**Kick-off: six-axis industrial arm with gripper**

Integrators who build handling cells for press shops, foundries and car plants want a floor-mounted arm that lifts heavy castings and pressings. They choose from a catalogue and fit their own tools. A small gripper goes with each arm, so that a cell can be tried out on the first day. The control cabinet with its servo drives is a separate project.

What the arm has to do:
- Carry 165 kg, tool included, with the load's centre up to 200 mm in front of the tool face and 100 mm off its axis.
- Reach at least 2.2 m from its turning axis to the wrist centre, all round its foot.
- Turn each main axis at 90°/s or more, and each wrist axis at 150°/s or more.
- Return to a point within ±0.1 mm.
- Hold its load when the power fails.

The gripper takes parts 15 to 25 mm wide and up to 10 kg, and keeps its grip if the air fails.

What it has to fit:
- A 1,100 x 700 mm floor plate with M20 anchors, plugs included.
- Tools to ISO 9409-1: six M10 on a 125 mm circle, an 80 mm recess and a 10 mm dowel.
- 400 V three-phase, 8 kW averaged over a cycle, and air at 6 bar.
- A fork truck that lifts 1,250 kg.
- Dust and splashes, to IP54.

A motor must be changeable on site with the links left together.

We plan 400 a year. Arm and gripper should cost us no more than €30,000 to build, without the cabinet.

We machine, cut gears, grind, weld, work sheet metal, paint and assemble in house. Foundries, forges, moulders, extruders, heat treaters, platers, electronics assemblers and the usual drive and bearing suppliers are within reach.

**Design reasoning**

**What the load asks of each joint**

1. **Load case.** The load weighs 1,620 N. Its centre lies √(407² + 100²) = 419 mm from the wrist centre, as the tool face is 207 mm ahead of it. The links are 1,150 mm from shoulder to elbow, and √(1,115² + 225²) = 1,137 mm from elbow to wrist. With the lower arm 76° forward, the load hangs 2.67 m from the shoulder and asks 4.3 kN m. The links add some 4.5 kN m, by estimated masses.

2. **A balancer at the shoulder.** Without help, J2 would hold 8.8 kN m, or about 7.5 at the brief's 2.2 m. A 35 N m motor through 164:1 gives 35 x 164 x 0.85 = 4.9 kN m. A larger drive would cost more and draw more power, so a nitrogen spring pulls on a crank pin: 21.5 kN x 203 mm = 4.4 kN m at the forward limit. That leaves about 4.4 kN m for the drive. The backward limit comes out alike.

| Axis | To hold, kN m | Motor x ratio x 0.85 | Reducer, rated |
|---|---|---|---|
| J2 | 4.4 | 4.9 | 4.9 |
| J3 | 3.3 | 4.1 | 3.7 |
| J4 | 0.68 and the hand | 1.0 | 1.0 |
| J5 | 0.68 and the hand | 1.0 | 1.0 |
| J6 | 0.16 | 0.62 | 0.52 |

J1 holds no weight. Its 7.8 kN m peak brings an estimated 2,400 kg m² to 130°/s in 0.7 s.

**Turning all round without winding up the cables**

3. **A hollow J1.** A motor on the axis would send the cables round the outside, where a full circle winds them up. The motor therefore stands 200 mm off the axis. A 33-tooth pinion drives a 127-tooth wheel and a hollow 35.6:1 reducer, 137:1 in all. The 17 cables and two air tubes rise through an 80 mm sleeve.

4. **Twist.** Cables rated for 360°/m need 0.5 m for half a turn. They lie free between a saddle in the base and one on the turret. The shortest useful length is an estimated 0.52 m, which makes 346°/m. This is a narrow margin on an estimate, so it stays open: the free length must be measured on the first loom, and the loom tested in twist. If it falls short, the turret's saddle must move further up.

5. **A stop that swings.** A fixed stop would cost about 17° of the circle. A bar that a turret pin lays over allows ±182°, 2° past the working range. The pin is soft S355 and bends in a crash: an estimated 7 kN m over 60° takes 7.3 kJ, against some 6.2 kJ, which is to be tested. It is then renewed.

**Keeping weight away from the wrist**

6. **Wrist motors behind the elbow.** Two 7.4 kg motors at the wrist would add 275 N m to J2 at 2.2 m reach, and put power cables across more joints. All three wrist motors sit behind the elbow instead, and drive three concentric shafts. The price is more gears.

7. **A steadied inner shaft.** Over its 1 m span, a 15 mm shaft would whirl near 1,800 rpm, and it runs at 280 x 81 / 6 = 3,780. Two needle bearings inside the middle shaft support it.

8. **Forearm in A356 aluminium.** In iron it would weigh 2.6 times as much, all of it beyond J3. The tube is 148 mm across with a 12 mm wall, and sees 2.75 kN m / 161,000 mm³ = 17 MPa at rest. It grows more than its steel shafts, so the outer and middle shafts are held endwise at one end only.

**Links and joints**

9. **Lower arm on one side.** A fork would need a second bearing and a wider casting. The reducers' own bearings carry a one-sided arm, and its free side lets the harness in. Twelve M16 screws of class 12.9 hold each end: 12 x 130 kN x 0.15 x 80 mm = 18.7 kN m, against J2's 12.1 kN m peak.

10. **Iron castings for the other links.** Welded links would mean many plates and joints to straighten for each arm. At 400 a year, sand patterns pay, and cores give hollow links and closed grease rooms. Ductile iron is cheap and stiff, and the mass limit allows it.

11. **Few kinds of drive.** The cost aim decides on one motor for J1 to J3 and another for J4 to J6. Cycloidal reducers with main bearings and seals are bought.

**The trial gripper**

12. **One piston for both jaws.** A 63 mm piston at 6 bar pushes with 1,870 N. Slanted slots turn 12 mm of its stroke into 8 mm at each jaw, up to 1,400 N before friction. I count on 800 N a finger: 2 x 0.15 x 800 / 2 = 120 N, or 12 kg with a safety factor of two. A pilot-operated check valve at the gripper traps the closing air.

**Making**

- Links: sand-cast, with 3 mm on machined faces, then milled, turned or bored.
- Gears: 16MnCr5, finish-cut and then gas-nitrided. With no quench to warp them, the teeth need no grinding, which serves the cost aim.
- Shafts: turned or cut from tube and bar, with ground seats.
- Lids, guards and flat covers: cut by laser, and bent where needed.
- Stops, pins and gripper parts: milled or turned from bar and plate.
- Bought: motors with brakes and absolute encoders, reducers, balancer, bearings, seals, connectors and clips.

**Assembly and service**

1. Lay the turret on its back; fit the J1 gear, the wired base and the cable sleeve.
2. Stand it up, clamp the loom with J1 at zero, and fit the J1 motor.
3. Add the J2 reducer, balancer, lower arm and J2 motor.
4. Add the elbow with its reducer, then the J3 motor.
5. Add the outer shaft, the forearm, the J4 reducer and the J4 wheel, then the wrist, which is built up with its shafts beforehand.
6. Fit the J5 and J6 wheels, motor plate and wrist motors.
7. Build up the tilting housing, tool flange and gripper.
8. Finish the harness, close the covers, charge the balancer, grease and master.

Every motor comes off with four screws and its plugs. A joint that holds weight must be propped first, as its brake leaves with the motor. At J2 a prop is not enough, as the balancer can throw an empty, folded arm upward. So the load is set down, the lower arm is driven to its forward limit, and the balancer's nitrogen is let out while the brake still holds. With the brake released, the arm settles on its forward buffer. The links press it down there with up to 4.5 kN m, and the buffer's post bears J2's peak of 12.1 kN m. If the motor is dead, the arm is first hung from a crane, which brings it forward once the gas is out.

The new motor lifts the empty arm upright, where the balancer is charged again to 14,500 N / 1,473 mm² = 98 bar. A charging hose with gauge and bleed valve is to come with the arm, but isn't in the parts list yet; the nitrogen bottle is the user's.

**Check against the brief**

- 165 kg at the stated offset: the torques stay within the ratings by calculation at both ends of J2's travel, but J2's by less than a tenth, on estimated link masses. It isn't shown until the links are weighed; if they are heavier, the balancer needs a higher charge. The reducers' bearings are to be tested under the tilting load. The slimmest joint is J5's output, where 14 M8 screws hold 2.9 kN m against a 2.5 kN m peak.
- Reach: met, 300 + 1,150 sin 76° + 1,137 = 2,553 mm, all round.
- Speed: the motors' top speeds allow 110°/s on the slowest main axis and 170°/s on the slowest wrist axis. J2 with a full load at full reach is to be tested.
- ±0.1 mm: to be tested.
- Power failure: met by calculation, even with the balancer's gas lost. J2 then has up to 8.8 kN m to hold, or 8,800 / 164 = 54 N m at the motor, and a 45 N m brake would let the arm drop. The main motors therefore have brakes of 72 N m, which hold 72 x 164 = 11.8 kN m, a third more than needed. They make each motor 20 mm longer, and dearer. In a stop from full speed they can load the reducers above their peaks, J1's the most, with 72 x 137 / 0.85 = 11.6 kN m against 7.8; the supplier must allow that for emergency stops, and hasn't yet. If he won't, all three need weaker brakes: at most 48 N m at J1, which holds no weight, 57 at J3, and 62 at J2, which still covers its 54.
- Gripper: 12 to 28 mm opening, met. 10 kg and holding without air: to be tested. It uses little of the arm's capacity.
- Floor plate: met, 920 x 576 mm with the sockets, which leaves 180 mm for the plugs. M20 anchors: met, eight 22 mm holes.
- Tool face: met, six M10 on a 125 mm circle, an 80 mm recess and a 10 mm dowel.
- 400 V and 6 bar: met, as the motors are 400 V types and the gripper's force is reckoned at 6 bar. 8 kW average: to be tested. One full-speed lift near the forward limit takes 4.4 kN m x 1.92 rad/s / 0.85 = 9.9 kW from the motor.
- Mass: an estimated 1,100 kg against the fork truck's 1,250, to be weighed. The turret has pads with M16 threads for fork pockets; the pockets aren't in the model yet, and add to the mass.
- IP54: to be tested. The front box is only guarded, so the battery pack is a sealed box of its own, to IP65.
- Motor change: met by the layout; at J2 the balancer's gas is let out first.
- €30,000: not costed; castings, machining and bought drives must be priced before release.

design.py (build123d, millimetres) builds the pieces and their assembly, and ends with product, the parts list, where each made piece names the folder of its shop programs. Its other words: bodies: what moves as one, the first standing still; joins: how the copies of a body hold; joints: a tree, each at 0 in the pose drawn; stops: copies that meet at the end of a range; loops: pins that close a linkage; couples: gears, screws, belts and cables; followers: pushed along until they touch; cables: drawn only; order: each copy with the way it comes from, and how far; show: about six seconds of the product at work; stands: false if it is held, hung or bolted down; mounted: what a wall, door or bench holds; along: threaded on before the wire is fixed; pushed: stays until it is moved on; yearly: how many are made in a year; spec: the ratings, loads, sizes and flows of such a product; drives: what moves each axis; tools: tool points with their payload. Part 1 of 5:

FILE: design.py
"""Six-axis handling arm for 165 kg, with a two-finger air gripper."""
import functools
import math
from collections import namedtuple

from build123d import *


# ---------------------------------------------------------------- skeleton
SHOULDER = (300, 585)  # J2: out from J1, and above the floor
ARM_LENGTH = 1150  # J2 to J3
FOREARM_RISE = 225  # J3 to the forearm's axis
FOREARM_LENGTH = 1115  # J3 to the wrist centre
FLANGE_AT = 207  # wrist centre to the tool face
J2_BACK, J2_FORWARD, J3_UP, J3_DOWN = 64, 76, 100, 74  # from upright, and from square to the lower arm
ARM_LEAN, FOREARM_PITCH, WRIST_BEND = 32, 11.7, 67

X, Y, Z = Vector(1, 0, 0), Vector(0, 1, 0), Vector(0, 0, 1)
WORLD = Location()
ARM = Pos(SHOULDER[0], 0, SHOULDER[1]) * Rot(0, -ARM_LEAN, 0)  # z along the lower arm
ELBOW = ARM * Pos(0, 0, ARM_LENGTH) * Rot(0, ARM_LEAN - FOREARM_PITCH, 0)  # x along the forearm
FORE = ELBOW * Pos(0, 0, FOREARM_RISE)
WRIST = FORE * Pos(FOREARM_LENGTH, 0, 0)
HAND = WRIST * Rot(0, WRIST_BEND, 0)  # x along the tool axis

# ---------------------------------------------------------------- shop standards
STOCK = 3  # on machined faces of castings
DRAFT = 1.5
LEAD = 0.5  # lead-in chamfer
RING_LEAD = (1.2, 2.1)  # lead-in of 30 degrees for an O-ring: wide and deep
PLAY, MILLED_PLAY, SEAT_PLAY = 0.04, 0.1, 0.2  # off a spigot's diameter: in a bored seat, in a milled one, and in a large milled one
TIGHT, RING_TIGHT = 0.03, 0.012  # of a pin that is pressed in, and of one ring of a bearing (k5, N6): on every running shaft the inner one; the other ring slides, in anti-fretting paste
FIT = 0.02  # off a shaft, under a keyed hub
PITCH = {3: 0.5, 4: 0.7, 5: 0.8, 6: 1, 8: 1.25, 10: 1.5, 12: 1.75, 16: 2, 20: 2.5}
CLEAR = {3: 3.4, 4: 4.5, 5: 5.5, 6: 6.6, 8: 9, 10: 11, 12: 13.5, 16: 17.5, 20: 22}
HEAD = {3: (5.5, 2.5), 4: (7, 3), 5: (8.5, 4), 6: (10, 5), 8: (13, 6), 10: (16, 8), 12: (18, 10), 16: (24, 14)}  # ISO 4762: head, key
SINK = {4: 8, 5: 10, 6: 11, 8: 15, 10: 18, 12: 20, 16: 26}  # counterbores
POINT = math.tan(math.radians(31)) / 2  # a drill's point, in diameters
Key = namedtuple("Key", "wide high long shaft hub edge")  # DIN 6885 A, and its depths in shaft and hub
KEY_5, KEY_5_LONG, KEY_8, KEY_10 = Key(5, 5, 16, 3, 2.3, 0.3), Key(5, 5, 18, 3, 2.3, 0.3), Key(8, 7, 32, 4, 3.3, 0.3), Key(10, 8, 50, 5, 3.3, 0.5)
Clip = namedtuple("Clip", "thick groove slot back lug")  # DIN 471
CLIP = {15: Clip(1, 14.3, 1.1, 2.2, 3.6), 30: Clip(1.5, 28.6, 1.6, 3.5, 5), 35: Clip(1.5, 33, 1.6, 3.9, 5.6), 50: Clip(2, 47, 2.15, 5.1, 6.9)}
BORE_CLIP = Clip(2.5, 83.5, 2.65, 7, 8.5)  # DIN 472, for a bore of 80
BEARING = {6202: (15, 35, 11), 6802: (15, 24, 5), 6806: (30, 42, 7), 6306: (30, 72, 19), 6807: (35, 47, 7), 6809: (45, 58, 7), 6010: (50, 80, 16), 6913: (65, 90, 13), 6822: (110, 140, 16)}
NEEDLE_BEARING = (15, 21, 16)  # HK1516
WASHER = {6: (12, 6.4, 1.6), 10: (20, 10.5, 2)}  # ISO 7089, 300 HV
SHIM = 0.5  # DIN 988; its thickness is chosen at fitting, to set a mitre gear's backlash or a shaft's end float
MODULE, BACKLASH = 2, 0.1  # wrist gears
# No gear is quenched: the teeth get their finishing cut in the tempered blank and are then gas-nitrided, which leaves them true. Their flanks bear 950 MPa at most, at a drive's peak
# Screws of the drive train are class 12.9. All but the earth screws are set with thread locker, and the flat covers of the grease rooms with flange sealant; neither is drawn


# ---------------------------------------------------------------- places and sketches
def polar(r, angle, centre=(0, 0)):
    return centre[0] + r * math.cos(math.radians(angle)), centre[1] + r * math.sin(math.radians(angle))


def circle_of(d, count, first=0, centre=(0, 0)):
    return [polar(d / 2, first + 360 * k / count, centre) for k in range(count)]


def corners_of(x, y):
    return [(x, y), (-x, y), (-x, -y), (x, -y)]


def on(at, way, across=None):
    """A frame at a point, with its z along way."""
    return Location(Plane(at, x_dir=across or (X if abs(Vector(way).X) < 0.7 else Y), z_dir=way))


def point(frame, *at):
    return (frame * Pos(*at)).position


def heading(frame, way):
    return (point(frame, *way) - frame.position).normalized()


def level(z):
    return Plane.XY.offset(z)


def side(y):
    """Sketches in x and z; depths count toward -y."""
    return Plane.XZ.offset(-y)


def station(x):
    """Sketches in y and z; depths count toward +x."""
    return Plane.YZ.offset(x)


def joined(arcs):
    """The face inside a round of arcs (start, middle, end) or corners, joined by straight lines."""
    edges = []
    for arc, following in zip(arcs, arcs[1:] + arcs[:1]):
        gap = (following[0] - arc[-1]).length > 1e-6
        if len(arc) == 3:
            edges.append(Edge.make_three_point_arc(arc[0], arc[1], arc[2] if gap else following[0]))
        if gap:
            edges.append(Edge.make_line(arc[-1], following[0]))
    face = Face(Wire(edges))
    way = math.copysign(1, face.normal_at().Z)
    face = face if way > 0 else -face
    face.arcs = arcs if way > 0 else [arc[::-1] for arc in arcs[::-1]]
    return face


def shrunk(sketch, by):
    """The same outline, drawn further in all round."""
    arcs, inner = sketch.arcs, []
    for k, arc in enumerate(arcs):
        if len(arc) == 3:
            centre = Edge.make_three_point_arc(*arc).arc_center
            way = math.copysign(by, (arc[1] - arc[0]).cross(arc[2] - arc[1]).Z)
            inner.append(tuple(p + (centre - p).normalized() * way for p in arc))
        else:
            a, b = (Z.cross(run).normalized() for run in (arc[0] - arcs[k - 1][-1], arcs[(k + 1) % len(arcs)][0] - arc[0]))
            inner.append((arc[0] + (a + b) * (by / (1 + a.dot(b))),))
    return joined(inner)


def rounded(corners):
    """A polygon of (x, y) or (x, y, corner radius); a negative radius is a chamfer."""
    spots, arcs = [Vector(c[0], c[1]) for c in corners], []
    for k, (spot, corner) in enumerate(zip(spots, corners)):
        r = corner[2] if len(corner) > 2 else 0
        back, ahead = (spots[k - 1] - spot).normalized(), (spots[(k + 1) % len(spots)] - spot).normalized()
        half = math.radians(back.get_angle(ahead)) / 2
        if r > 0:
            arcs.append((spot + back * (r / math.tan(half)), spot + (back + ahead).normalized() * (r / math.sin(half) - r), spot + ahead * (r / math.tan(half))))
        else:
            arcs += [(spot - back * r,), (spot - ahead * r,)] if r else [(spot,)]
    return joined(arcs)


def belt(circles, grow=0):
    """The outline that runs anticlockwise round circles (x, y, r); a negative radius is a hollow."""
    circles, leave, arcs = [(x, y, r + grow) for x, y, r in circles], [], []
    for (x, y, r), (u, v, s) in zip(circles, circles[1:] + circles[:1]):
        leave.append(math.degrees(math.atan2(v - y, u - x) - math.acos(round((r - s) / math.hypot(u - x, v - y), 11))))
    for k, (x, y, r) in enumerate(circles):
        sweep = (leave[k] - leave[k - 1]) % 360 - (360 if r < 0 else 0)
        arcs.append(tuple(Vector(polar(r, leave[k - 1] + sweep * f, (x, y))) for f in (0, 0.5, 1)))
    return joined(arcs)


def box(x0, x1, y0, y1, r=0):
    return rounded([(x0, y0, r), (x1, y0, r), (x1, y1, r), (x0, y1, r)])


def disc(d, centre=(0, 0)):
    return joined([tuple(Vector(polar(d / 2, start + a, centre)) for a in (0, 90, 180)) for start in (0, 180)])


def sector(inner, outer, start, end, r, centre=(0, 0)):
    """Part of a ring, with round corners."""
    corner = lambda radius, angle, way: (*polar(radius, angle + way * math.degrees(math.asin(r / radius)), centre), r)
    return belt([corner(outer - r, start, 1), (*centre, outer), corner(outer - r, end, -1), corner(inner + r, end, -1), (*centre, -inner), corner(inner + r, start, 1)])


def both_sides(half):
    """An outline that is symmetric about the x axis, from its near half."""
    return half + [(c[0], -c[1], *c[2:]) for c in reversed(half)]


def half_section(profile):
    """The face to revolve about z, from (diameter, z) or (diameter, z, radius or -chamfer)."""
    return Plane.XZ * rounded([(c[0] / 2, *c[1:]) for c in profile])


def gear_outline(module, teeth):
    """Involute teeth of 20 degrees, the first one on x."""
    pitch, pressure = module * teeth / 2, math.radians(20)
    base, tip, root = pitch * math.cos(pressure), pitch + module, pitch - 1.25 * module
    involute = lambda r: math.tan(a := math.acos(min(base / r, 1))) - a
    half = lambda r: math.degrees(math.pi / 2 / teeth - BACKLASH / 2 / pitch + involute(pitch) - involute(r))
    low, arcs = max(base, root + 0.3 * module), []
    for k in range(teeth):
        at = lambda r, way, wider=0: Vector(polar(r, 360 * k / teeth + way * (half(r) + math.degrees(wider / r))))
        flank = (low, (low + tip) / 2, tip)
        arcs += [(at(root, -1, 0.14 * module),), tuple(at(r, -1) for r in flank), tuple(at(r, 1) for r in flank[::-1]), (at(root, 1, 0.14 * module),)]
    return joined(arcs)


# ---------------------------------------------------------------- features
def pad(plane, sketch, depth, draft=0, edge=0, mode=Mode.ADD):
    """Extrudes a sketch from a plane, with draft, and rounds its far edge."""
    if draft:
        top = Pos(0, 0, abs(depth)) * shrunk(sketch, abs(depth) * math.tan(math.radians(draft)))
        solid = Solid.make_loft([sketch.outer_wire(), top.outer_wire()], ruled=True)
    else:
        solid = Solid.extrude(sketch, Z * abs(depth))
    if edge:
        solid = solid.fillet(edge, solid.faces().sort_by(Axis.Z)[-1].edges())
    add(plane * (solid if depth > 0 else solid.mirror(Plane.XY)), mode=mode)


def pocket(plane, sketch, depth, draft=0, edge=0):
    pad(plane, sketch, depth, draft, edge, Mode.SUBTRACT)


def turn(profile, place=WORLD, mode=Mode.ADD):
    """Revolves a profile about the z of a frame."""
    revolve(place * half_section(profile), Axis(place.position, Plane(place).z_dir), mode=mode)


def bore(steps, place=WORLD):
    """Cuts a stepped bore: (diameter, z) along its wall."""
    turn([(0, steps[0][1]), *steps, (0, steps[-1][1])], place, Mode.SUBTRACT)


def ring_mouth(d, z, way):
    """The first two steps of a bore that an O-ring is pushed into; the bore runs from z toward way."""
    return [(d + 2 * RING_LEAD[0], z), (d, z + way * RING_LEAD[1])]


def tube(outer, inner, z0, z1, edge=0):
    """The profile of a ring, or of a rod if inner is 0."""
    return [(inner, z0, -edge if inner else 0), (outer, z0, -edge), (outer, z1, -edge), (inner, z1, -edge if inner else 0)]


Holes = namedtuple("Holes", "spots way d depth tap thread pitch sink ream", defaults=(0, 0, 0, None, False))


def radial(frame, r, angle, z):
    """A plane that touches a cylinder about a frame's z, and the way in from it."""
    plane = Plane(frame * Rot(0, 0, angle) * on((r, 0, z), X))
    return plane, [(0, 0)], -plane.z_dir


def spots_on(plane, points):
    return [plane.from_local_coords(tuple(p)) for p in points]


def tapped(plane, points, way, size, thread, depth=None, pitch=None):
    pitch = pitch or PITCH[size]
    return Holes(spots_on(plane, points), way, round(size - pitch, 1), depth or thread + 3 * pitch, size, thread, pitch)


def drilled(plane, points, way, d, depth, sink=None):
    """Plain holes; sink is a counterbore's diameter and depth."""
    return Holes(spots_on(plane, points), way, d, depth, sink=sink)


def port(plane, points, way, depth):
    """Threads for screw plugs; a grease room has two, to fill it and to let the old grease out."""
    return tapped(plane, points, way, 10, 12, depth, pitch=1)


def reamed(plane, points, way, d, depth):
    return Holes(spots_on(plane, points), way, d, depth, ream=True)


def zero_hole(plane, points, way):
    """One of two, a joint's either side, that take the pins of the mastering gauge when the joint stands at zero."""
    return reamed(plane, points, way, 6, 9)


def drill(*tables):
    """Cuts tables of holes; threads are plain, at their major diameter."""
    for t in tables:
        mouth = [(t.tap, 0), (t.tap, t.thread), (t.d, t.thread)] if t.tap else [(t.sink[0], 0), t.sink, (t.d, t.sink[1])] if t.sink else [(t.d, 0)]
        floor = [(t.d, t.depth), (t.d - 0.5, t.depth)] if t.ream and t.d > 13 else [(t.d, t.depth)]  # a large reamer follows a drill 0.5 smaller
        tool = Solid.revolve(half_section([(0, 0), *mouth, *floor, (0, t.depth + POINT * floor[-1][0])]), 360, Axis.Z)
        add([on(spot, t.way) * tool for spot in t.spots], mode=Mode.SUBTRACT)


Gate = namedtuple("Gate", "plane wide depths")  # on a casting's parting, with x along the runner


def gate(parting, at, away, wide, *depths):
    return Gate(Plane(parting.location * Pos(*at) * Rot(0, 0, away)), wide, depths)


def gate_pad(g):
    """What stays of the runner; its end is milled flat."""
    for depth in g.depths:
        pad(g.plane, box(-10, 0, -g.wide / 2, g.wide / 2), depth)


def key_seat(key, d, z):
    """A closed keyway in a shaft along z, on its +x side."""
    pocket(Plane((d / 2 - key.shaft, 0, z), x_dir=Y, z_dir=X), belt([(0, (key.wide - key.long) / 2, key.wide / 2), (0, (key.long - key.wide) / 2, key.wide / 2)]), key.high)


def key_slot(key, d, z0, z1):
    """A keyway through a hub, on its +x side."""
    pocket(level(z0), box(0, d / 2 + key.hub, -key.wide / 2, key.wide / 2), z1 - z0)


def clip_groove(d, z, way):
    """The groove (floor diameter, from, to) for a circlip that bears on a hub's face at z and lies toward way."""
    return CLIP[d].groove, *sorted((z, z + way * CLIP[d].slot))


def ring_seat(d, z0, z1, over=RING_TIGHT):
    """The part of a shaft's profile that a bearing's inner ring is fast on."""
    return [(d, z0), (d + over, z0), (d + over, z1), (d, z1)]


def groove(*grooves):
    for floor, z0, z1 in grooves:
        turn(tube(floor + 10, floor, z0, z1), mode=Mode.SUBTRACT)


def cut_teeth(module, teeth, z0, z1):
    pocket(level(z0), Face(disc(module * (teeth + 4)).outer_wire(), [gear_outline(module, teeth).outer_wire()]), z1 - z0)


# ---------------------------------------------------------------- bought units
# AC servo motors with brake and absolute encoder. The flange face is z = 0, and the shaft points to +z.
Motor = namedtuple("Motor", "flange plate body length total spigot pcd screw shaft reach key key_at stator rotor stack seal")
MAIN_MOTOR = Motor(176, 18, 162, 192, 255, 114.3, 200, 12, 35, 79, KEY_10, 48, 156, 114, (-132, -12), 160)  # 180 frame: 114.3 spigot, 200 circle
WRIST_MOTOR = Motor(100, 10, 96, 150, 205, 95, 115, 6, 24, 45, KEY_8, 25, 86, 50, (-106, -14), 88)  # 100 frame: 95 spigot, 115 circle
END_SHIELD, END_TURNS = 10, 6  # the wall ahead of the stator, and how far its winding stands past the rotor
ROTOR_HOLE, ROTOR_CIRCLE = 28, circle_of(72, 6)  # they lighten a main motor's rotor
MOTOR_SPIGOT, MOTOR_SHOULDER = 3, 4  # the shaft's shoulder stands proud of the spigot, so a hub on it runs clear of the case
CORD, CORD_DEPTH, CORD_WIDTH = 3, 2.3, 4  # O-rings and their grooves
MAIN_POWER, MAIN_SIGNAL = (-104, 0, -132), (-108, 0, -208)  # the mouths of the plugs, which face -x
WRIST_POWER, WRIST_SIGNAL = (14, 37, -168), (-14, 37, -168)  # these face -z


def motor_screws(m):
    return circle_of(m.pcd, 4, 45)


def motor_case(m, seal_at):
    """What both sizes share: flange, fluted body and the room inside."""
    with BuildPart() as case:
        pad(level(0), rounded([(*c, -m.flange / 13) for c in corners_of(m.flange / 2, m.flange / 2)]), -m.plate)
        pad(level(-m.plate), box(-m.body / 2, m.body / 2, -m.body / 2, m.body / 2, m.body / 10), m.plate - m.length, edge=3)
        for spot in motor_screws(m):
            pocket(level(-m.plate), disc(HEAD[m.screw][0] * 1.8, spot), -m.length)
        turn(tube(m.spigot - PLAY, 0, 0, MOTOR_SPIGOT))
        turn(tube(m.seal + CORD_WIDTH, m.seal - CORD_WIDTH, seal_at - CORD_DEPTH, seal_at), mode=Mode.SUBTRACT)
        bore([(m.stator, 8 - m.length), (m.stator, -END_SHIELD), (m.shaft + 6.2, -END_SHIELD), (m.shaft + 6.2, MOTOR_SPIGOT)])
        drill(drilled(level(0), motor_screws(m), -Z, CLEAR[m.screw], m.plate))
    return case.part


def make_main_motor_case():
    m = MAIN_MOTOR
    with BuildPart() as case:
        add(motor_case(m, 0))
        turn([(0, -m.length), (104, -m.length), (104, -m.length - 12, 3), (78, -m.length - 12), (74, -m.total, 4), (0, -m.total)])  # encoder cap
        pad(level(-m.length), box(-98, -34, -40, 40, 5), m.length - m.total + 4, draft=1, edge=3)  # terminal box
        for (x, y, z), d in ((MAIN_POWER, 36), (MAIN_SIGNAL, 22)):
            turn(tube(d, 0, 0, 26, 1.5), on((x, y, z), X))
        drill(drilled(level(-m.total), [(0, 0)], Z, 5, 4))  # centre hole of the cap
        bore([(56, -m.length - 36), (56, -m.length), (20.2, -m.length), (20.2, 8 - m.length)])
    return case.part


def make_wrist_motor_case():
    m = WRIST_MOTOR
    with BuildPart() as case:
        add(motor_case(m, MOTOR_SPIGOT))
        pad(level(-m.length), box(-38, 38, -47, 25, 22), m.length - m.total, draft=1, edge=3)  # encoder cap
        pad(station(1 - m.body / 2), box(-24, 24, -132, -78, 4), -13, draft=3, edge=2)  # terminal box
        for (x, y, z), d in ((WRIST_POWER, 20), (WRIST_SIGNAL, 16)):
            turn(tube(d, 0, z, 1 - m.length, 1), Pos(x, y))
        bore([(42, -m.length - 36), (42, -m.length), (20.2, -m.length), (20.2, 8 - m.length)])
    return case.part


def make_stator(m):
    with BuildPart() as stator:
        turn(tube(m.stator, m.rotor + 1, *m.stack, 2))
    return stator.part


def make_rotor(m):
    back, front = m.stack[0] + END_TURNS, m.stack[1] - END_TURNS
    with BuildPart() as rotor:
        turn([(0, -m.length - 22), (20, -m.length - 22), (20, back), (m.rotor, back), (m.rotor, front), (m.shaft + 6, front), (m.shaft + 6, MOTOR_SHOULDER), (m.shaft, MOTOR_SHOULDER), (m.shaft, m.reach, -1), (0, m.reach)])
        for spot in ROTOR_CIRCLE if m is MAIN_MOTOR else []:
            pocket(level(back), disc(ROTOR_HOLE, spot), front - back)
        key_seat(m.key, m.shaft, m.key_at)
        drill(motor_end_hole(m))
    return rotor.part


def motor_end_hole(m):
    return tapped(level(m.reach), [(0, 0)], -Z, 12 if m is MAIN_MOTOR else 8, m.shaft - 4)


def make_brake(m):
    with BuildPart() as brake:
        turn(tube(m.stator - 8, 20.4, 8 - m.length, m.stack[0] - 6, 1))
    return brake.part


def make_encoder():
    with BuildPart() as encoder:
        turn([(20.4, 0), (40, 0), (40, -30, -1), (0, -30), (0, -23), (20.4, -23)])
    return encoder.part


# Two-stage cycloidal reducers with their own main bearings and lip seal
# z = 0 is the face that the case is bolted to, and the output looks to +z. Pairs are (from, to); circles are (diameter, count, screw, first angle).
Reducer = namedtuple("Reducer", "ratio flange_d flange case_d case out_d out case_circle out_circle sunk core dowel case_dowels out_dowels")
J1_GEAR = Reducer(35.6, 440, (0, 32), 370, (-18, 94), 300, 102, (410, 16, 12, 0), (240, 12, 16, 15), 0, [(180, -28, -8), (130, -8, 90)], 10, [polar(205, 11.25)], [(120, 0)])
J2_GEAR = Reducer(164, 325, (0, 30), 278, (-35, 82), 240, 91, (301, 16, 12, 11.25), (160, 12, 16, 15), 0, [(56, -111, 70)], 10, [(-150.5, 0)], [(80, 0)])
J3_GEAR = Reducer(138, 295, (0, 25), 250, (-25, 68), 220, 80, (273, 16, 10, 11.25), (160, 12, 16, 15), 0, [(56, -66, 60)], 10, [(-136.5, 0)], [(80, 0)])
J4_GEAR = Reducer(88, 230, (0, 25), 178, (-10, 84), 156, 91, (206, 12, 8, 15), (138, 12, 8, 0), 9, [(70, -10, 45), (84, 45, 60)], 8, [(103, 0)], [polar(69, 15)])
J5_GEAR = Reducer(88, 210, (-12, 0), 172, (-12, 40), 140, 46, (192, 12, 6, 10), (93, 16, 8, 11.25), 0, [(40, -8, 28)], 8, circle_of(192, 2, 55), [polar(46.5, 180 - 11.25)])
J6_GEAR = Reducer(81, 148, (0, 20), 118, (-22, 26), 100, 32, (134, 12, 6, 15), (60, 8, 10, 0), 0, [(24, -24, 22)], 6, [(67, 0)], [polar(41, 22.5)])
DOWEL_LONG, DOWEL_SET = 20, 9  # and how deep it is pressed into the link
DIAMOND_LAND, DIAMOND_ANGLE, REDUCER_PIN_PLAY = 1 / 6, 60, 0.08  # a diamond pin's head: its lands in diameters, the angle between its flanks, and its play in a reducer
J1_DRAIN, DRAIN_D, DRAIN_SEAL = (0, -138), 8, 15  # the way down through J1's output for the old grease, and its O-ring
J1_PILOT, J1_WHEEL_CIRCLE, J1_BORE = 120, circle_of(160, 6), 96
J5_PILOT, J5_PILOT_LONG, J5_SINK = 76, 9, 20
J5_COVER_CIRCLE = circle_of(165, 12, J5_GEAR.case_circle[3])
J5_COVER_HOLES = tapped(level(J5_GEAR.flange[0]), J5_COVER_CIRCLE, Z, 4, 7.5)  # for the inner ring of screws of the wrist cover
OUTPUT_SEALS = {"J1": (150, J1_GEAR.out + CORD / 2 - CORD_DEPTH), "J4": (100, J4_GEAR.out + CORD / 2 - CORD_DEPTH), "J5": (J5_PILOT + CORD - 2 * CORD_DEPTH, J5_GEAR.out + 5)}  # O-rings of the open outputs: middle and z
RECESS = 4  # of a link, over a reducer's output


def case_spots(r, centre=(0, 0)):
    d, count, _, first = r.case_circle
    return circle_of(d, count, first, centre) + [polar(d / 2, first - 15, centre)] * (r is J5_GEAR)  # J5 has a thirteenth, so that its cover goes on one way only


def out_spots(r, centre=(0, 0)):
    d, count, _, first = r.out_circle
    spots = circle_of(d, count, first, centre)
    return spots[:7] + spots[9:] if r is J5_GEAR else spots  # over the wrist's neck, a diamond pin takes their place


def case_dowels(r, place):
    """Their holes in the link that the case is bolted to; the frame is the reducer's."""
    return reamed(Plane(place), r.case_dowels, heading(place, Z if r is J5_GEAR else -Z), r.dowel, DOWEL_SET + 1)


def output_dowels(r, place):
    return reamed(Plane(place).offset(r.out), r.out_dowels, heading(place, Z), r.dowel, DOWEL_SET + 1)


def case_seal_at(r):
    return 20 if r is J5_GEAR else r.case[0] / 2


def main_bearings_at(r):
    return r.case[0] + 3, r.case[1] - 3 - r.out_d / 16


def make_reducer_case(r):
    size = r.case_circle[2]
    with BuildPart() as case:
        turn(tube(r.case_d - (PLAY if r is J1_GEAR else SEAT_PLAY), r.out_d + 1, *r.case, 1))  # J1's is a close fit: it brings the centre wheel's two bearings into line
        turn(tube(r.flange_d, r.out_d + 3, *r.flange, 1))
        groove((r.case_d - 2 * CORD_DEPTH, case_seal_at(r) - CORD_WIDTH / 2, case_seal_at(r) + CORD_WIDTH / 2))
        drill(drilled(level(r.flange[1]), case_spots(r), -Z, CLEAR[size], r.flange[1] - r.flange[0], (SINK[size], r.sunk) if r.sunk else None))
        drill(reamed(level(r.flange[1]), r.case_dowels, -Z, r.dowel, r.flange[1] - r.flange[0]))
        if r is J5_GEAR:
            drill(J5_COVER_HOLES)
    return case.part


def make_main_bearing(r):
    with BuildPart() as bearing:
        turn(tube(r.out_d + 1, r.out_d - 7.9, 0, r.out_d / 16, 0.5))
    return bearing.part


def output_holes(r):
    size = r.out_circle[2]
    if r is J5_GEAR:
        return drilled(level(r.case[0]), out_spots(r), Z, CLEAR[size], r.out - r.case[0], (SINK[size], J5_SINK))
    return tapped(level(r.out), out_spots(r), -Z, size, 2 * size)


def make_reducer_output(r):
    with BuildPart() as carrier:
        turn(tube(r.out_d - SEAT_PLAY, 0, r.case[0] + 1, r.out, 1))
        for z in main_bearings_at(r):
            groove((r.out_d - 8, z - 0.05, z + r.out_d / 16 + 0.05))
        for d, z0, z1 in r.core:
            bore([(d + 0.2, z0 - 0.1), (d + 0.2, z1 + 0.1)])
        if r is J1_GEAR or r is J4_GEAR:
            d, seal = (J1_BORE, OUTPUT_SEALS["J1"][0]) if r is J1_GEAR else (44, OUTPUT_SEALS["J4"][0])
            bore([(d, 0), (d, r.out)])
            turn(tube(seal + CORD_WIDTH, seal - CORD_WIDTH, r.out - CORD_DEPTH, r.out), mode=Mode.SUBTRACT)
        if r is J1_GEAR:
            drill(drilled(level(r.out), [J1_DRAIN], -Z, DRAIN_D, r.out - r.case[0]))
            turn(tube(DRAIN_SEAL + CORD_WIDTH, DRAIN_SEAL - CORD_WIDTH, r.out - CORD_DEPTH, r.out), Pos(*J1_DRAIN), Mode.SUBTRACT)
        if r is J5_GEAR:
            turn(tube(J5_PILOT - PLAY, 0, r.out - 1, r.out + J5_PILOT_LONG, LEAD))
            bore([(54, r.core[0][2] - 1), (54, r.out + J5_PILOT_LONG)])
            seal, z = OUTPUT_SEALS["J5"]
            groove((seal - CORD, z - CORD_WIDTH / 2, z + CORD_WIDTH / 2))
        drill(output_holes(r), reamed(level(r.out), r.out_dowels, -Z, r.dowel, DOWEL_LONG - DOWEL_SET + 1))
    return carrier.part


J1_INPUT_HOLES = tapped(level(J1_GEAR.core[0][1]), J1_WHEEL_CIRCLE, Z, 8, 14)


def make_reducer_input(r):
    start, end = r.core[0][1], r.core[-1][2]
    with BuildPart() as shaft:
        for d, z0, z1 in r.core:
            turn(tube(d, 0, z0, z1))
        if r is J1_GEAR:  # hollow, with a face for the centre wheel
            turn(tube(J1_PILOT - PLAY, 0, start - RECESS, start + 1, LEAD))
            bore([(J1_BORE, start - RECESS), (J1_BORE, end)])
            drill(J1_INPUT_HOLES)
        elif r is J4_GEAR:  # hollow, keyed for the outer shaft
            bore([(52, start), (50, start + 1), (50, end)])
            key_slot(KEY_5, 50, start, end)
        elif r is J5_GEAR:  # a stub for a large mitre gear
            turn(tube(30, 0, end - 1, end + LARGE_MITRE.back - LARGE_MITRE.front + 4, LEAD))
            key_seat(KEY_5, 30, end + LARGE_MITRE.back - key_middle(LARGE_MITRE))
            groove(clip_groove(30, end + LARGE_MITRE.back - LARGE_MITRE.front, 1))
        elif r is J6_GEAR:  # a stub for a small one
            turn(tube(SMALL_MITRE.bore, 0, start - SMALL_MITRE.back + SMALL_MITRE.front - 3, start + 1, LEAD))
            key_seat(SMALL_MITRE.key, SMALL_MITRE.bore, start - SMALL_MITRE.back + key_middle(SMALL_MITRE))
            groove(clip_groove(SMALL_MITRE.bore, start - SMALL_MITRE.back + SMALL_MITRE.front, -1))
        else:  # keyed for the motor's shaft
            bore([(MAIN_MOTOR.shaft + 2, start), (MAIN_MOTOR.shaft, start + 1), (MAIN_MOTOR.shaft, start + MAIN_MOTOR.reach)])
            key_slot(KEY_10, MAIN_MOTOR.shaft, start, start + MAIN_MOTOR.reach)
    return shaft.part


# Straight mitre gears, nitrided and lapped in pairs; the cone's apex is the origin, and the hub looks to +z; back takes in a shim
# The first small one runs in a 6806 that sits on its hub and in the recess of the large one round it, 14 mm behind the middle of its teeth.
# A large one's key is 5 x 5, as the hollow middle shaft has no wall for one of 8 x 7; it bears 100 MPa at J5's peak.
# Every gap is wider than an end mill of 1.5, as the teeth are milled and not generated
Mitre = namedtuple("Mitre", "teeth face bore key front back hub nose hollow")
LARGE_MITRE = Mitre(32, 9, 30, KEY_5, 50, 68, 50, 40, 41.5)
SMALL_MITRE = Mitre(20, 9, 15, KEY_5_LONG, 16, 36, 33, 20, 0)
MITRE_BEARING_AT, MITRE_LIP, MITRE_CONE = 27, (40, 3), math.radians(45)
MITRE_CHAMBER_AT = MITRE_BEARING_AT + BEARING[6806][2] + MITRE_LIP[1]  # behind the lip, where the circlip is opened


def key_middle(g):
    return (g.front + g.back - SHIM) / 2


def cone_distance(g):
    return MODULE * g.teeth / 2 / math.sin(MITRE_CONE)


def mitre_profile(g):
    pitch, step, toe = MODULE * g.teeth / 2, MODULE * math.sin(MITRE_CONE), 1 - g.face / cone_distance(g)
    dish, end, (inner, outer, wide), lip = (pitch + 1.4 * step) * toe, g.back - SHIM, BEARING[6806], MITRE_LIP[0]
    if g.hollow:
        front = [(lip, g.front), (lip, MITRE_BEARING_AT + wide), (outer, MITRE_BEARING_AT + wide), (outer, dish, -0.3), (2 * (pitch - 1.4 * step) * toe, dish)]
        hub = [(g.hub, end - 1)]
    else:
        front = [(2 * (2 * pitch * toe - g.front), g.front)]
        hub = [(g.hub, MITRE_BEARING_AT), (inner + RING_TIGHT, MITRE_BEARING_AT), (inner + RING_TIGHT, end - 1, -0.3)]
    return [(g.bore, g.front), *front, (2 * (pitch + step) * toe, (pitch - step) * toe), (2 * (pitch + step), pitch - step), (2 * (pitch - 2 * step), pitch + 2 * step), (g.hub, pitch + 2 * step), *hub,
            (g.nose, end - 1), (g.nose, end), (g.bore, end, -LEAD)]


def mitre_gap(g, z):
    """The section of the first gap between two teeth, at z from the apex."""
    base = math.asin(math.sin(MITRE_CONE) * math.cos(math.radians(20)))
    involute = lambda a: math.acos(math.cos(a) / math.cos(base)) / math.sin(base) - math.acos(math.tan(base) / math.tan(a)) if a > base else 0
    half_gap = lambda a: math.degrees((math.pi / 2 + 2 * BACKLASH / MODULE) / g.teeth - involute(MITRE_CONE) + involute(a))
    at = lambda a, way: Vector(polar(z * math.tan(a), 180 / g.teeth + way * half_gap(a)))
    root, tip = (MITRE_CONE + math.atan(modules * MODULE / cone_distance(g)) for modules in (-1.25, 1.1))
    low = max(base, root + 0.005)
    flank = (low, (low + tip) / 2, tip)
    return joined([(at(root, -1),), tuple(at(a, -1) for a in flank), tuple(at(a, 1) for a in flank[::-1]), (at(root, 1),)])


@functools.cache
def make_mitre_gear(g):
    with BuildPart() as gear:
        turn(mitre_profile(g))
        if g.hollow:
            bore([(g.hollow, MITRE_CHAMBER_AT), (g.hollow, g.front)])
        gap = Solid.make_loft([Pos(0, 0, z) * mitre_gap(g, z).outer_wire() for z in (cone_distance(g) / 3, cone_distance(g) * 0.9)], ruled=True)
        add([Rot(0, 0, 360 * k / g.teeth) * gap for k in range(g.teeth)], mode=Mode.SUBTRACT)
        key_slot(g.key, g.bore, g.front - 1, g.back)
    return gear.part


@functools.cache
def make_cap_screw(size, length):
    head, key = HEAD[size]
    with BuildPart() as screw:
        turn([(0, -length), (size, -length, -min(0.6, size / 10)), (size, 0), (head, 0), (head, size, -size / 10), (0, size)])
        pocket(level(size), rounded(circle_of(key / math.cos(math.pi / 6), 6)), -0.55 * size)
    return screw.part


@functools.cache
def make_button_screw(size, length):
    with BuildPart() as screw:
        turn([(0, -length), (size, -length, -0.6), (size, 0), (1.75 * size, 0), (1.75 * size, 0.1 * size), (1.3 * size, 0.55 * size, 0.5 * size), (0, 0.55 * size)])
        pocket(level(0.55 * size), rounded(circle_of(0.7 * size, 6)), -0.35 * size)
    return screw.part


@functools.cache
def make_ring(outer, inner, high, edge=0):
    """Washers, shims, spacers and dowel pins."""
    with BuildPart() as ring:
        turn(tube(outer, inner, 0, high, edge))
    return ring.part


@functools.cache
def make_diamond_pin(d, play):
    """A round shank that is pressed in, and a head as long that bears on two lands and is relieved along x."""
    slope = math.tan(math.radians(DIAMOND_ANGLE / 2))
    half = d / 2 * (slope + DIAMOND_LAND)
    with BuildPart() as pin:
        turn([(0, 0), (d + TIGHT, 0, -d / 10), (d + TIGHT, DOWEL_SET), (d - play, DOWEL_SET), (d - play, 2 * DOWEL_SET, -d / 10), (0, 2 * DOWEL_SET)])
        pocket(level(DOWEL_SET), Face(disc(2 * d).outer_wire(), [rounded([(half, 0), (0, half / slope), (-half, 0), (0, -half / slope)]).outer_wire()]), DOWEL_SET)
    return pin.part


@functools.cache
def make_bearing_ring(number, outer):
    """The balls are drawn as one ring, with the inner race."""
    d, across, wide = BEARING[number]
    race = 0.3 * (across - d)
    with BuildPart() as ring:
        turn(tube(across, across - race, 0, wide, 0.3) if outer else tube(d + race, d, 0, wide, 0.3))
        with Locations((0, 0, wide / 2)):
            Torus((d + across) / 4, race / 2 + 0.02 * outer, mode=Mode.SUBTRACT if outer else Mode.ADD)
    return ring.part


def make_needle_bearing():
    """Drawn cup, needles and seals as one ring"""
    d, across, wide = NEEDLE_BEARING
    with BuildPart() as bearing:
        turn(tube(across + FIT, d + 0.03, 0, wide, 0.6))
    return bearing.part


def make_end_cap(d, wide):
    with BuildPart() as cap:
        turn([(0, wide), (d, wide), (d, 0, -0.3), (d - 3, 0), (d - 3, wide - 1.5), (0, wide - 1.5)])
    return cap.part


@functools.cache
def make_lip_seal(shaft, outer, wide):
    """Its lip is drawn as it stands free, inside the shaft's diameter."""
    wall = (outer - shaft) / 4
    with BuildPart() as seal:
        turn([(outer, 0), (outer, wide, -0.3), (shaft + wall, wide), (shaft - 1.4, wide / 3), (shaft + wall, wide / 6), (shaft + 1.8 * wall, wide * 0.7), (outer - wall, wide * 0.7), (outer - wall, 0)])
    return seal.part


@functools.cache
def make_o_ring(middle, cord=CORD):
    with BuildPart() as ring:
        Torus(middle / 2, cord / 2)
    return ring.part


@functools.cache
def make_circlip(d):
    c = CLIP[d]
    inner = c.groove / 2
    with BuildPart() as clip:
        with BuildSketch():
            with Locations((0, 0.2 * c.back)):
                Circle(inner + 0.8 * c.back)
            Rectangle(3 * c.lug, inner + c.lug, align=(Align.CENTER, Align.MAX))
            Circle(inner + c.lug, mode=Mode.INTERSECT)
            Circle(inner, mode=Mode.SUBTRACT)
            Rectangle(c.lug, inner + 2 * c.lug, align=(Align.CENTER, Align.MAX), mode=Mode.SUBTRACT)
            with Locations((c.lug, -inner - 0.35 * c.lug), (-c.lug, -inner - 0.35 * c.lug)):
                Circle(0.2 * c.lug, mode=Mode.SUBTRACT)
        extrude(amount=c.thick)
    return clip.part


def make_bore_circlip():
    c = BORE_CLIP
    outer = c.groove / 2
    with BuildPart() as clip:
        with BuildSketch():
            Circle(outer)
            with Locations((0, -0.2 * c.back)):
                Circle(outer - 0.8 * c.back, mode=Mode.SUBTRACT)
            with Locations((0, -outer)):
                Rectangle(2.8 * c.lug, 2 * c.lug)
                Rectangle(1.2 * c.lug, 3 * c.lug, mode=Mode.SUBTRACT)
            Circle(outer, mode=Mode.INTERSECT)
            with Locations((c.lug, 0.65 * c.lug - outer), (-c.lug, 0.65 * c.lug - outer)):
                Circle(0.18 * c.lug, mode=Mode.SUBTRACT)
        extrude(amount=c.thick)
    return clip.part


@functools.cache
def make_key(key):
    with BuildPart() as part:
        with BuildSketch():
            SlotOverall(key.long, key.wide)
        extrude(amount=key.high)
        chamfer(part.faces().sort_by(Axis.Z)[0].edges() + part.faces().sort_by(Axis.Z)[-1].edges(), key.edge)
    return part.part


@functools.cache
def make_screw_plug():
    with BuildPart() as plug:  # DIN 906 M10 x 1, which seals in its thread; the taper is drawn straight
        turn(tube(10, 0, -8, 0, 0.6))
        pocket(level(0), rounded(circle_of(5.8, 6)), -4)
    return plug.part


COLLAR_PLUG, PLUG_RING = (14, 3, 8), (14, 10, 1)  # DIN 908 M10 x 1: its collar, and its length under that; and its DIN 7603 copper ring


def make_collar_plug():
    d, thick, long = COLLAR_PLUG
    with BuildPart() as plug:
        turn([(0, -long), (10, -long, -0.7), (10, 0), (d, 0), (d, thick, -LEAD), (0, thick)])
        pocket(level(thick), rounded(circle_of(5.8, 6)), -5)
    return plug.part


@functools.cache
def make_p_clip(d, size):
    """Its tab lies on z = 0 with the screw at the origin; the cables run along y, beside it."""
    with BuildPart() as clip:
        turn(tube(d + 6, d, -1.2 * size, 1.2 * size), on(p_clip_eye(d, size), Y))
        pad(level(0), box(-1.3 * size, p_clip_eye(d, size)[0], -1.2 * size, 1.2 * size, 2), 2)
        drill(drilled(level(2), [(0, 0)], -Z, CLEAR[size], 2))
    return clip.part


def make_saddle_clip(wide, high, span):
    """Over cables that run along x, with a screw to each side."""
    arch = lambda grow, foot: rounded([(-wide / 2 - grow, foot), (wide / 2 + grow, foot), (wide / 2 + grow, high + grow, 14 + grow), (-wide / 2 - grow, high + grow, 14 + grow)])
    with BuildPart() as clip:
        pad(station(-8), arch(2, 0), 16)
        pad(level(0), box(-8, 8, -span / 2 - 8, span / 2 + 8, 2), 2)
        pocket(station(-9), arch(0, -1), 18)
        drill(drilled(level(2), [(0, -span / 2), (0, span / 2)], -Z, CLEAR[6], 2))
    return clip.part


def p_clip_eye(d, size):
    return d / 2 + 3 + 1.2 * size, 0, d / 2 + 3.2


# ---------------------------------------------------------------- base
J1_FACE = 212  # the turret's underside, on the reducer's case
J1 = on((0, 0, J1_FACE), -Z)
J1_SEAT = J1_FACE - J1_GEAR.out  # the base's deck, under its output
DECK_UNDER = J1_SEAT - 22
FOOT_LOW, FOOT_TOP, PAD_TOP, BASE_TOP = 4, 24, 34, 163
FOOT = both_sides([(-446, -257, 10), (-285, -257, 30), (-225, -288, 40), (160, -288, 70), (300, -210, 200), (378, -106, 12), (441, -106, 10)])
PEDESTAL = [(0, FOOT_LOW), (532, FOOT_LOW), (530, FOOT_TOP - 2), (426, 112, 12), (423, BASE_TOP, 4), (0, BASE_TOP)]
FRONT_PAD = [(112, -226, 8), (168, -279, 14), (288, -206, 40), (318, -160, 10), (262, -114, 8)]
REAR_PAD = [(-316, -128, 8), (-316, -236, 10), (-214, -279, 20), (-176, -279, 10), (-140, -214, 8), (-240, -98, 8)]
ANCHOR_PADS = [[(x, way * y, r) for x, y, r in corners] for corners in (FRONT_PAD, REAR_PAD) for way in (1, -1)]
REAR_BOX, FRONT_BOX, BOX_WALL = (-442, -326, -252, 252), (180, 438, -101, 101), 16
TUNNEL = both_sides([(-340, -146, 6), (-180, -84, 6)])
WELL = both_sides([(-322, -97, 8), (-232, -66, 14)])  # open to the top, behind the pedestal
BOX_ROOM = (REAR_BOX[0] + BOX_WALL + 2, REAR_BOX[1] - BOX_WALL - 2, REAR_BOX[2] + BOX_WALL, REAR_BOX[3] - BOX_WALL)  # shut on all sides
BOX_MIDDLE = (REAR_BOX[0] + REAR_BOX[1]) / 2
BATTERY_WELL, BATTERY_WINDOW = (295, 420, -83, 83), (297, 403, 112)
SLEEVE_D, SLEEVE_BORE, SLEEVE_FLANGE, SLEEVE_TOP = 90, 80, 130, 322
SLEEVE_CIRCLE = circle_of(112, 4, 45)
PANEL = on((REAR_BOX[0], 0, FOOT_LOW), -X, -Y) * Rot(-DRAFT, 0, 0) * Pos(0, 88, 0)  # on the drafted rear wall
PANEL_SIZE, PANEL_WINDOW, PANEL_SCREWS = (170, 62), (148, 42), corners_of(160, 52) + [(0, 52), (0, -52)]
GASKET, GASKET_SQUEEZED, GASKET_SPACER = 6, 4, (8, 6.2)  # foam under the lid and the connector plate; a spacer round each screw sets the squeeze
CONNECTORS = PANEL * Pos(0, 0, GASKET_SQUEEZED)
ENTRY = on((BOX_ROOM[1], 0, BASE_TOP), -X, -Y) * Rot(-DRAFT, 0, 0) * Pos(0, -91, 0)  # a split cable entry frame on the wall between box and well
ENTRY_SIZE, ENTRY_WINDOW, ENTRY_SCREWS = (73.5, 29, 17), (56, 18), corners_of(65, 16)  # cut-out and screws of size 24B
LID_SCREWS = [(x, y) for x in (-431, -337) for y in (-210, -70, 70, 210)]
GUARD_SCREWS = [(x, y) for x in (284, 414) for y in (-89, 89)]
BOARD_AT, BOARD_SIZE, BOARD_HOLES, STANDOFF = (BOX_MIDDLE, 165), (64, 110), corners_of(27, 50), 12
SADDLE_AT, SADDLE = -252, (76, 50, 100)  # grips the harness before it enters J1: width, height and span of its screws
BATTERY_AT, BATTERY_HALF, BATTERY_SCREWS, BATTERY_WAY = (357, 0), 54, [(0, 68), (0, -68)], (42, 50)  # its lead passes beside J1's stop, at this y and z
BASE_EARTH, EARTH_BOSS = (BOX_MIDDLE, -150, 70), 20  # every earth lug lies on a machined face that is kept free of paint
DRAIN_AT, DRAIN_BOSS = (0, -J1_DRAIN[1], 99), (-14, 14, 190, 229)  # from under J1's output to a plug on the far side
# J1's stop is a rigid bar that swings in a cored slot of the base. A pin under the turret lays it over, against the slot's slanted end, and is stopped 2 degrees past either half turn
STOP_R, STOP_THICK, STOP_WIDE, STOP_LONG, STOP_PIVOT, STOP_SWING = 272, 25, 40, 155, 60, 24
STOP_ROOM, STOP_BACKED = (STOP_R - STOP_THICK / 2 - 1.2, STOP_R + STOP_THICK / 2 + 1.2), 130  # the slot's sides, and the height from which its ends back the bar
stop_flank = lambda z: (z - STOP_PIVOT) * math.tan(math.radians(STOP_SWING)) + STOP_WIDE / 2 / math.cos(math.radians(STOP_SWING))
STOP_SLOT = [(way * stop_flank(max(z, STOP_BACKED)), z) for way in (1, -1) for z in (-STOCK, STOP_BACKED, BASE_TOP + 1)[::way]]
PIVOT_D, PIVOT_LONG, PIVOT_MOUTH = 16, 60, BATTERY_WELL[0] + 3  # a dowel with a puller's thread: it is drawn through the front wall, once guard and battery are off
shifted = lambda points, by: [(x + by[0], y + by[1]) for x, y in points]
BOX_FLOOR_HOLES = [(BOX_MIDDLE, -215), (BOX_MIDDLE, 80)]  # they hold the casting on the table, and are plugged after
BASE_DRAINS = drilled(level(FOOT_TOP), [*BOX_FLOOR_HOLES, (398, 68), (398, -68)], -Z, 8.5, FOOT_TOP)
BASE_HOLES = dict(
    jacking=tapped(level(PAD_TOP), [(x, way * y) for x, y in ((236, 212), (256, 186), (-262, 212), (-222, 212)) for way in (1, -1)], -Z, 10, PAD_TOP + 4),
    anchors=drilled(level(PAD_TOP), [(x, way * y) for x, y in ((186, 244), (280, 168), (-212, 250), (-292, 168)) for way in (1, -1)], -Z, CLEAR[20], PAD_TOP + 1),
    dowels=reamed(level(PAD_TOP), [(208, -218), (-250, 182)], -Z, 12, PAD_TOP + 1),
    output=drilled(level(J1_SEAT), out_spots(J1_GEAR), -Z, CLEAR[16], J1_SEAT - DECK_UNDER + 1),
    sleeve=tapped(level(DECK_UNDER), SLEEVE_CIRCLE, Z, 6, 14),
    output_dowel=output_dowels(J1_GEAR, J1),
    zero=zero_hole(side(213), [(0, 140)], -Y),
    drain_way=drilled(level(J1_SEAT), [DRAIN_AT[:2]], -Z, DRAIN_D, J1_SEAT - DRAIN_AT[2]),
    drain=port(side(DRAIN_BOSS[3] - 2.5), [DRAIN_AT[::2]], -Y, DRAIN_BOSS[3] - DRAIN_AT[1] - 2),
    pivot_way=drilled(station(FRONT_BOX[1]), [(0, STOP_PIVOT)], -X, PIVOT_D + 4, 24),
    pivot=reamed(station(PIVOT_MOUTH), [(0, STOP_PIVOT)], -X, PIVOT_D, PIVOT_LONG + 2),
    floor=port(level(FOOT_TOP), BOX_FLOOR_HOLES, -Z, FOOT_TOP),
    entry=tapped(Plane(ENTRY), ENTRY_SCREWS, -Plane(ENTRY).z_dir, 5, 10),
    lid=tapped(level(BASE_TOP), LID_SCREWS, -Z, 6, 15),
    guard=tapped(level(BASE_TOP), GUARD_SCREWS, -Z, 6, 15),
    panel=tapped(Plane(PANEL), PANEL_SCREWS, -Plane(PANEL).z_dir, 6, 10),
    board=tapped(level(FOOT_TOP), shifted(BOARD_HOLES, BOARD_AT), -Z, 3, 8),
    earth=tapped(level(BASE_EARTH[2]), [BASE_EARTH[:2]], -Z, 6, 12),
    saddle=tapped(level(FOOT_TOP), [(SADDLE_AT, way * SADDLE[2] / 2) for way in (1, -1)], -Z, 6, 12),
    battery=tapped(level(FOOT_TOP), shifted(BATTERY_SCREWS, BATTERY_AT), -Z, 5, 10),
)
BASE_LAND = 290  # machined under the deck, for the screws' heads
BASE_GATE = gate(level(FOOT_LOW), (442, 0), 0, 70, 14)

def base_room():
    """The cored room under the deck, with the cable ways to both boxes."""
    with BuildPart() as room:
        turn([(0, -STOCK), (496, -STOCK), (494, 18), (412, DECK_UNDER - STOCK, 12), (0, DECK_UNDER - STOCK)])
        turn(tube(SLEEVE_D - 2 * STOCK, 0, 0, BASE_TOP))
        pad(station(-300), box(-56, 56, FOOT_TOP + 1, DECK_UNDER - 8, 12), 130)
        pad(level(-STOCK), box(170, 222, -80, 80, 12), DECK_UNDER - 6, edge=8)
        pad(level(-STOCK), box(200, STOP_R, -50, 50, 12), STOP_PIVOT - 22, edge=8)
        pad(station(STOP_ROOM[0]), rounded(STOP_SLOT), STOP_ROOM[1] - STOP_ROOM[0])
        turn(tube(22, 0, 210, BATTERY_WELL[0] + 10), on((0, *BATTERY_WAY), X))
        pad(Plane(PANEL).offset(1), box(-PANEL_WINDOW[0], PANEL_WINDOW[0], -PANEL_WINDOW[1], PANEL_WINDOW[1], 10), -BOX_WALL - 8)
        pad(Plane(ENTRY).offset(1), box(-ENTRY_WINDOW[0], ENTRY_WINDOW[0], -ENTRY_WINDOW[1], ENTRY_WINDOW[1], 2), -32)
    return room.part


def base_outside():
    high = BASE_TOP - FOOT_LOW
    with BuildPart() as base:
        pad(level(FOOT_LOW), rounded(FOOT), FOOT_TOP - FOOT_LOW, DRAFT, edge=5)
        turn(PEDESTAL)
        for sketch in (box(*REAR_BOX, 10), rounded([(x, y, 12) for x, y, _ in TUNNEL]), box(*FRONT_BOX, 10)):
            pad(level(FOOT_LOW), sketch, high, DRAFT)
        pad(level(FOOT_LOW), box(*DRAIN_BOSS, 5), DRAIN_AT[2] + 14 - FOOT_LOW, DRAFT)
        for corners in ANCHOR_PADS:
            pad(level(FOOT_TOP - 4), rounded(corners), PAD_TOP - FOOT_TOP + 4, 8, edge=2)
            pad(level(FOOT_LOW), rounded(corners), -FOOT_LOW - STOCK, 5)
        turn([(384, BASE_TOP), (381, J1_SEAT + 2, 4), (326, J1_SEAT + 2, 2), (322, J1_SEAT + RECESS + STOCK), (0, J1_SEAT + RECESS + STOCK), (0, BASE_TOP)], mode=Mode.SUBTRACT)
        for sketch in (box(*BOX_ROOM, 12), rounded(WELL), box(*BATTERY_WELL, 14)):
            pocket(level(BASE_TOP), sketch, FOOT_TOP - BASE_TOP, DRAFT)
        pad(level(FOOT_TOP), disc(EARTH_BOSS + 6, BASE_EARTH[:2]), BASE_EARTH[2] + STOCK - FOOT_TOP, 3)
        x0, x1, low = BATTERY_WINDOW
        pocket(side(120), rounded([(x0 - 1, BASE_TOP + 1), (x0 + 2, low, 22), (x1 - 2, low, 22), (x1 + 1, BASE_TOP + 1)]), 240)
    return base.part


def make_base():
    with BuildPart() as base:
        add(base_outside())
        gate_pad(BASE_GATE)
        add(base_room(), mode=Mode.SUBTRACT)
        pocket(level(0), box(-500, 500, -300, 300), -STOCK)
        bore([(BASE_LAND, DECK_UNDER - STOCK), (BASE_LAND, DECK_UNDER), *ring_mouth(SLEEVE_D, DECK_UNDER, 1), (SLEEVE_D, J1_SEAT), (J1_GEAR.out_d, J1_SEAT),
              (J1_GEAR.out_d, J1_SEAT + RECESS, -LEAD), (330, J1_SEAT + RECESS), (330, J1_SEAT + RECESS + STOCK)])
        pocket(level(BASE_EARTH[2]), disc(EARTH_BOSS + 6, BASE_EARTH[:2]), STOCK)
        drill(BASE_DRAINS, *BASE_HOLES.values())
    return base.part


SWING_STOP = [(way * STOP_WIDE / 2, z, r) for way in (1, -1) for z, r in ((-STOP_WIDE / 2, 12), (STOP_LONG, 4))[::way]]
SWING_STOP_HOLE = drilled(station(STOP_THICK / 2), [(0, 0)], -X, PIVOT_D + 0.5, STOP_THICK + 1)
PIVOT_THREAD = tapped(level(PIVOT_LONG), [(0, 0)], -Z, 8, 16, 25)


def make_swing_stop():
    with BuildPart() as bar:
        pad(station(-STOP_THICK / 2), rounded(SWING_STOP), STOP_THICK)
        drill(SWING_STOP_HOLE)
    return bar.part


def make_pivot_pin():
    with BuildPart() as pin:  # ISO 8735, m6
        turn(tube(PIVOT_D + RING_TIGHT, 0, 0, PIVOT_LONG, PIVOT_D / 10))
        drill(PIVOT_THREAD)
    return pin.part


SHEET, SHEET_RADIUS, PANEL_THICK = 3, 3, 5
LID = both_sides([(-438, -248, 6), (-330, -248, 6), (-330, -138, 6), (-286, -121, 6), (-286, -74, 4), (-318, -60, 12)])
GUARD_FROM, GUARD_FRONT, GUARD_LOW, GUARD_HALF = 262, 443, 44, 100
GUARD_NOTCH = (STOP_R - STOP_THICK, STOP_R + STOP_THICK / 2 + 4, -75, 75, 4)  # for J1's stop
RATING_PLATE, RATING_PLATE_THICK = (-417, -367, -100, 45, 3), 2
POWER_SOCKET, SIGNAL_SOCKET, AIR_UNIONS, UNION_THREAD = (55, 0), (-65, 0), [(-128, 18), (-128, -18)], 14
SOCKET_SIZE = {POWER_SOCKET: (112, 36, 130, 32), SIGNAL_SOCKET: (52, 36, 70, 32)}  # cut-out and screws of heavy-duty housings 24B and 6B


def socket_screws(at):
    return shifted(corners_of(SOCKET_SIZE[at][2] / 2, SOCKET_SIZE[at][3] / 2), at)


def make_box_lid():
    with BuildPart() as lid:
        pad(level(0), rounded(LID), SHEET)
        drill(drilled(level(SHEET), LID_SCREWS, -Z, CLEAR[6], SHEET))
    return lid.part


def make_rating_plate():
    with BuildPart() as plate:
        pad(level(0), box(*RATING_PLATE), RATING_PLATE_THICK)
    return plate.part


def notched_side(edge, x, way):
    """One long side of the lid's gasket, which passes the screws on their inner side."""
    r = way * GASKET_SPACER[0] / 2
    notches = [c for u, y in LID_SCREWS[::way] if u == x for c in ((edge, y - r), (x - r, y - r, abs(r)), (x - r, y + r, abs(r)), (edge, y + r))]
    return [(edge, way * LID[0][1], 6), *notches, (edge, -way * LID[0][1], 6)]


# Each gasket is drawn as it stands free: outline, opening and holes.
LID_GASKET = (notched_side(LID[1][0], LID_SCREWS[-1][0], 1) + notched_side(LID[0][0], LID_SCREWS[0][0], -1), [(x + BOX_MIDDLE, y, 9) for x, y in corners_of(37, BOX_ROOM[3])], [])
PANEL_GASKET = ([(*c, 6) for c in corners_of(*PANEL_SIZE)], [(*c, 10) for c in corners_of(*PANEL_WINDOW)], PANEL_SCREWS)


def make_gasket(outline, opening, holes):
    with BuildPart() as gasket:
        pad(level(0), rounded(outline), GASKET)
        for sketch in (rounded(opening), *[disc(GASKET_SPACER[0], at) for at in holes]):
            pocket(level(0), sketch, GASKET)
    return gasket.part


# The frame's split inserts, across and up: six for a power cable each, and four for up to four thin lines each.
ENTRY_POWER = {joint: ((22 * x, 9 * y), 13 if joint in ("J1", "J2", "J3") else 10) for joint, x, y in (("J1", 2, -1), ("J2", 2, 1), ("J3", 1, -1), ("J4", 1, 1), ("J5", 0, -1), ("J6", 0, 1))}
ENTRY_THIN = {name: ((-22 * x, 9 * y), d) for name, x, y, d in (
    ("J1", 0.8, -0.5, 6), ("J2", 0.8, 1.5, 6), ("J3", 1.2, 1.5, 6), ("J4", 0.8, 0.5, 6), ("J5", 1.2, 0.5, 6), ("J6", 1.2, -0.5, 6), ("air 1", 1.8, -0.5, 6), ("air 2", 2.2, -0.5, 6),
    ("sensor 1", 1.8, 0.5, 4), ("sensor 2", 2.2, 0.5, 4), ("battery", 2.2, 1.5, 4), ("turret", 1.8, 1.5, 4), ("lower arm", 0.8, -1.5, 4), ("elbow", 1.2, -1.5, 4))}


def make_cable_entry():  # frame and inserts as one
    x, y, thick = ENTRY_SIZE
    with BuildPart() as frame:
        pad(level(0), box(-x, x, -y, y, 4), thick, edge=1)
        drill(drilled(level(thick), ENTRY_SCREWS, -Z, CLEAR[5], thick), *[drilled(level(thick), [at], -Z, d + 0.1, thick) for at, d in (*ENTRY_POWER.values(), *ENTRY_THIN.values())])
    return frame.part


PANEL_HOLES = tapped(level(PANEL_THICK), socket_screws(POWER_SOCKET) + socket_screws(SIGNAL_SOCKET), -Z, 4, PANEL_THICK + 2)
PANEL_PLAIN_HOLES = drilled(level(PANEL_THICK), PANEL_SCREWS, -Z, CLEAR[6], PANEL_THICK), drilled(level(PANEL_THICK), AIR_UNIONS, -Z, UNION_THREAD + 0.5, PANEL_THICK)
PANEL_OUTLINE = rounded(PANEL_GASKET[0])
PANEL_CUTOUTS = [box(x - wide / 2, x + wide / 2, y - high / 2, y + high / 2, 2) for (x, y), (wide, high, *_) in SOCKET_SIZE.items()]


def make_connector_plate():
    with BuildPart() as plate:
        pad(level(0), PANEL_OUTLINE, PANEL_THICK)
        for cutout in PANEL_CUTOUTS:
            pocket(level(0), cutout, PANEL_THICK)
        drill(*PANEL_PLAIN_HOLES, PANEL_HOLES)
    return plate.part


def angle_section(u, v, u_end, v_end):
    """A bent sheet, seen along its bend: the outer corner at (u, v), and the legs' ends."""
    du, dv = math.copysign(SHEET, u_end - u), math.copysign(SHEET, v_end - v)
    return rounded([(u_end, v), (u, v, SHEET_RADIUS + SHEET), (u, v_end), (u + du, v_end), (u + du, v + dv, SHEET_RADIUS), (u_end, v + dv)])


def make_front_guard():
    with BuildPart() as guard:
        pad(side(GUARD_HALF), angle_section(GUARD_FRONT, BASE_TOP + SHEET, GUARD_FROM, GUARD_LOW), 2 * GUARD_HALF)
        pocket(level(BASE_TOP), box(*GUARD_NOTCH), SHEET)
        drill(drilled(level(BASE_TOP + SHEET), GUARD_SCREWS, -Z, CLEAR[6], SHEET))
    return guard.part


SLEEVE = [(SLEEVE_BORE, DECK_UNDER - 8, -2), (SLEEVE_FLANGE, DECK_UNDER - 8, -LEAD), (SLEEVE_FLANGE, DECK_UNDER, -LEAD), (SLEEVE_D - SEAT_PLAY, DECK_UNDER), (SLEEVE_D - SEAT_PLAY, SLEEVE_TOP, -1.5), (SLEEVE_BORE, SLEEVE_TOP, -1.5)]
SLEEVE_GROOVE = (SLEEVE_D - 2 * CORD_DEPTH, DECK_UNDER + 9, DECK_UNDER + 9 + CORD_WIDTH)
SLEEVE_HOLES = drilled(level(DECK_UNDER - 8), SLEEVE_CIRCLE, Z, CLEAR[6], 9)


def make_cable_sleeve():
    with BuildPart() as sleeve:
        turn(SLEEVE)
        groove(SLEEVE_GROOVE)
        drill(SLEEVE_HOLES)
    return sleeve.part


def make_socket(at):
    wide, high, span, _ = SOCKET_SIZE[at]
    with BuildPart() as socket:
        pad(level(0), box(-span / 2 - 5, span / 2 + 5, -22, 22, 4), 4)
        pad(level(4), box(-wide / 2 - 3, wide / 2 + 3, -21, 21, 5), 24, edge=2)
        pad(level(0), box(1 - wide / 2, wide / 2 - 1, 1 - high / 2, high / 2 - 1, 3), -14)
        pocket(level(28), box(2 - wide / 2, wide / 2 - 2, -16, 16, 3), -12)
        drill(drilled(level(4), shifted(socket_screws(at), (-at[0], -at[1])), -Z, CLEAR[4], 4))
    return socket.part


def make_air_union():
    with BuildPart() as union:
        turn(tube(UNION_THREAD, 4, -18, PANEL_THICK + 14, LEAD))
        pad(level(PANEL_THICK), Face(rounded(circle_of(19.6, 6)).outer_wire(), [disc(8).outer_wire()]), 5)
    return union.part


def make_union_nut():
    with BuildPart() as nut:
        pad(level(0), Face(rounded(circle_of(19.6, 6)).outer_wire(), [disc(UNION_THREAD).outer_wire()]), -4)
    return nut.part
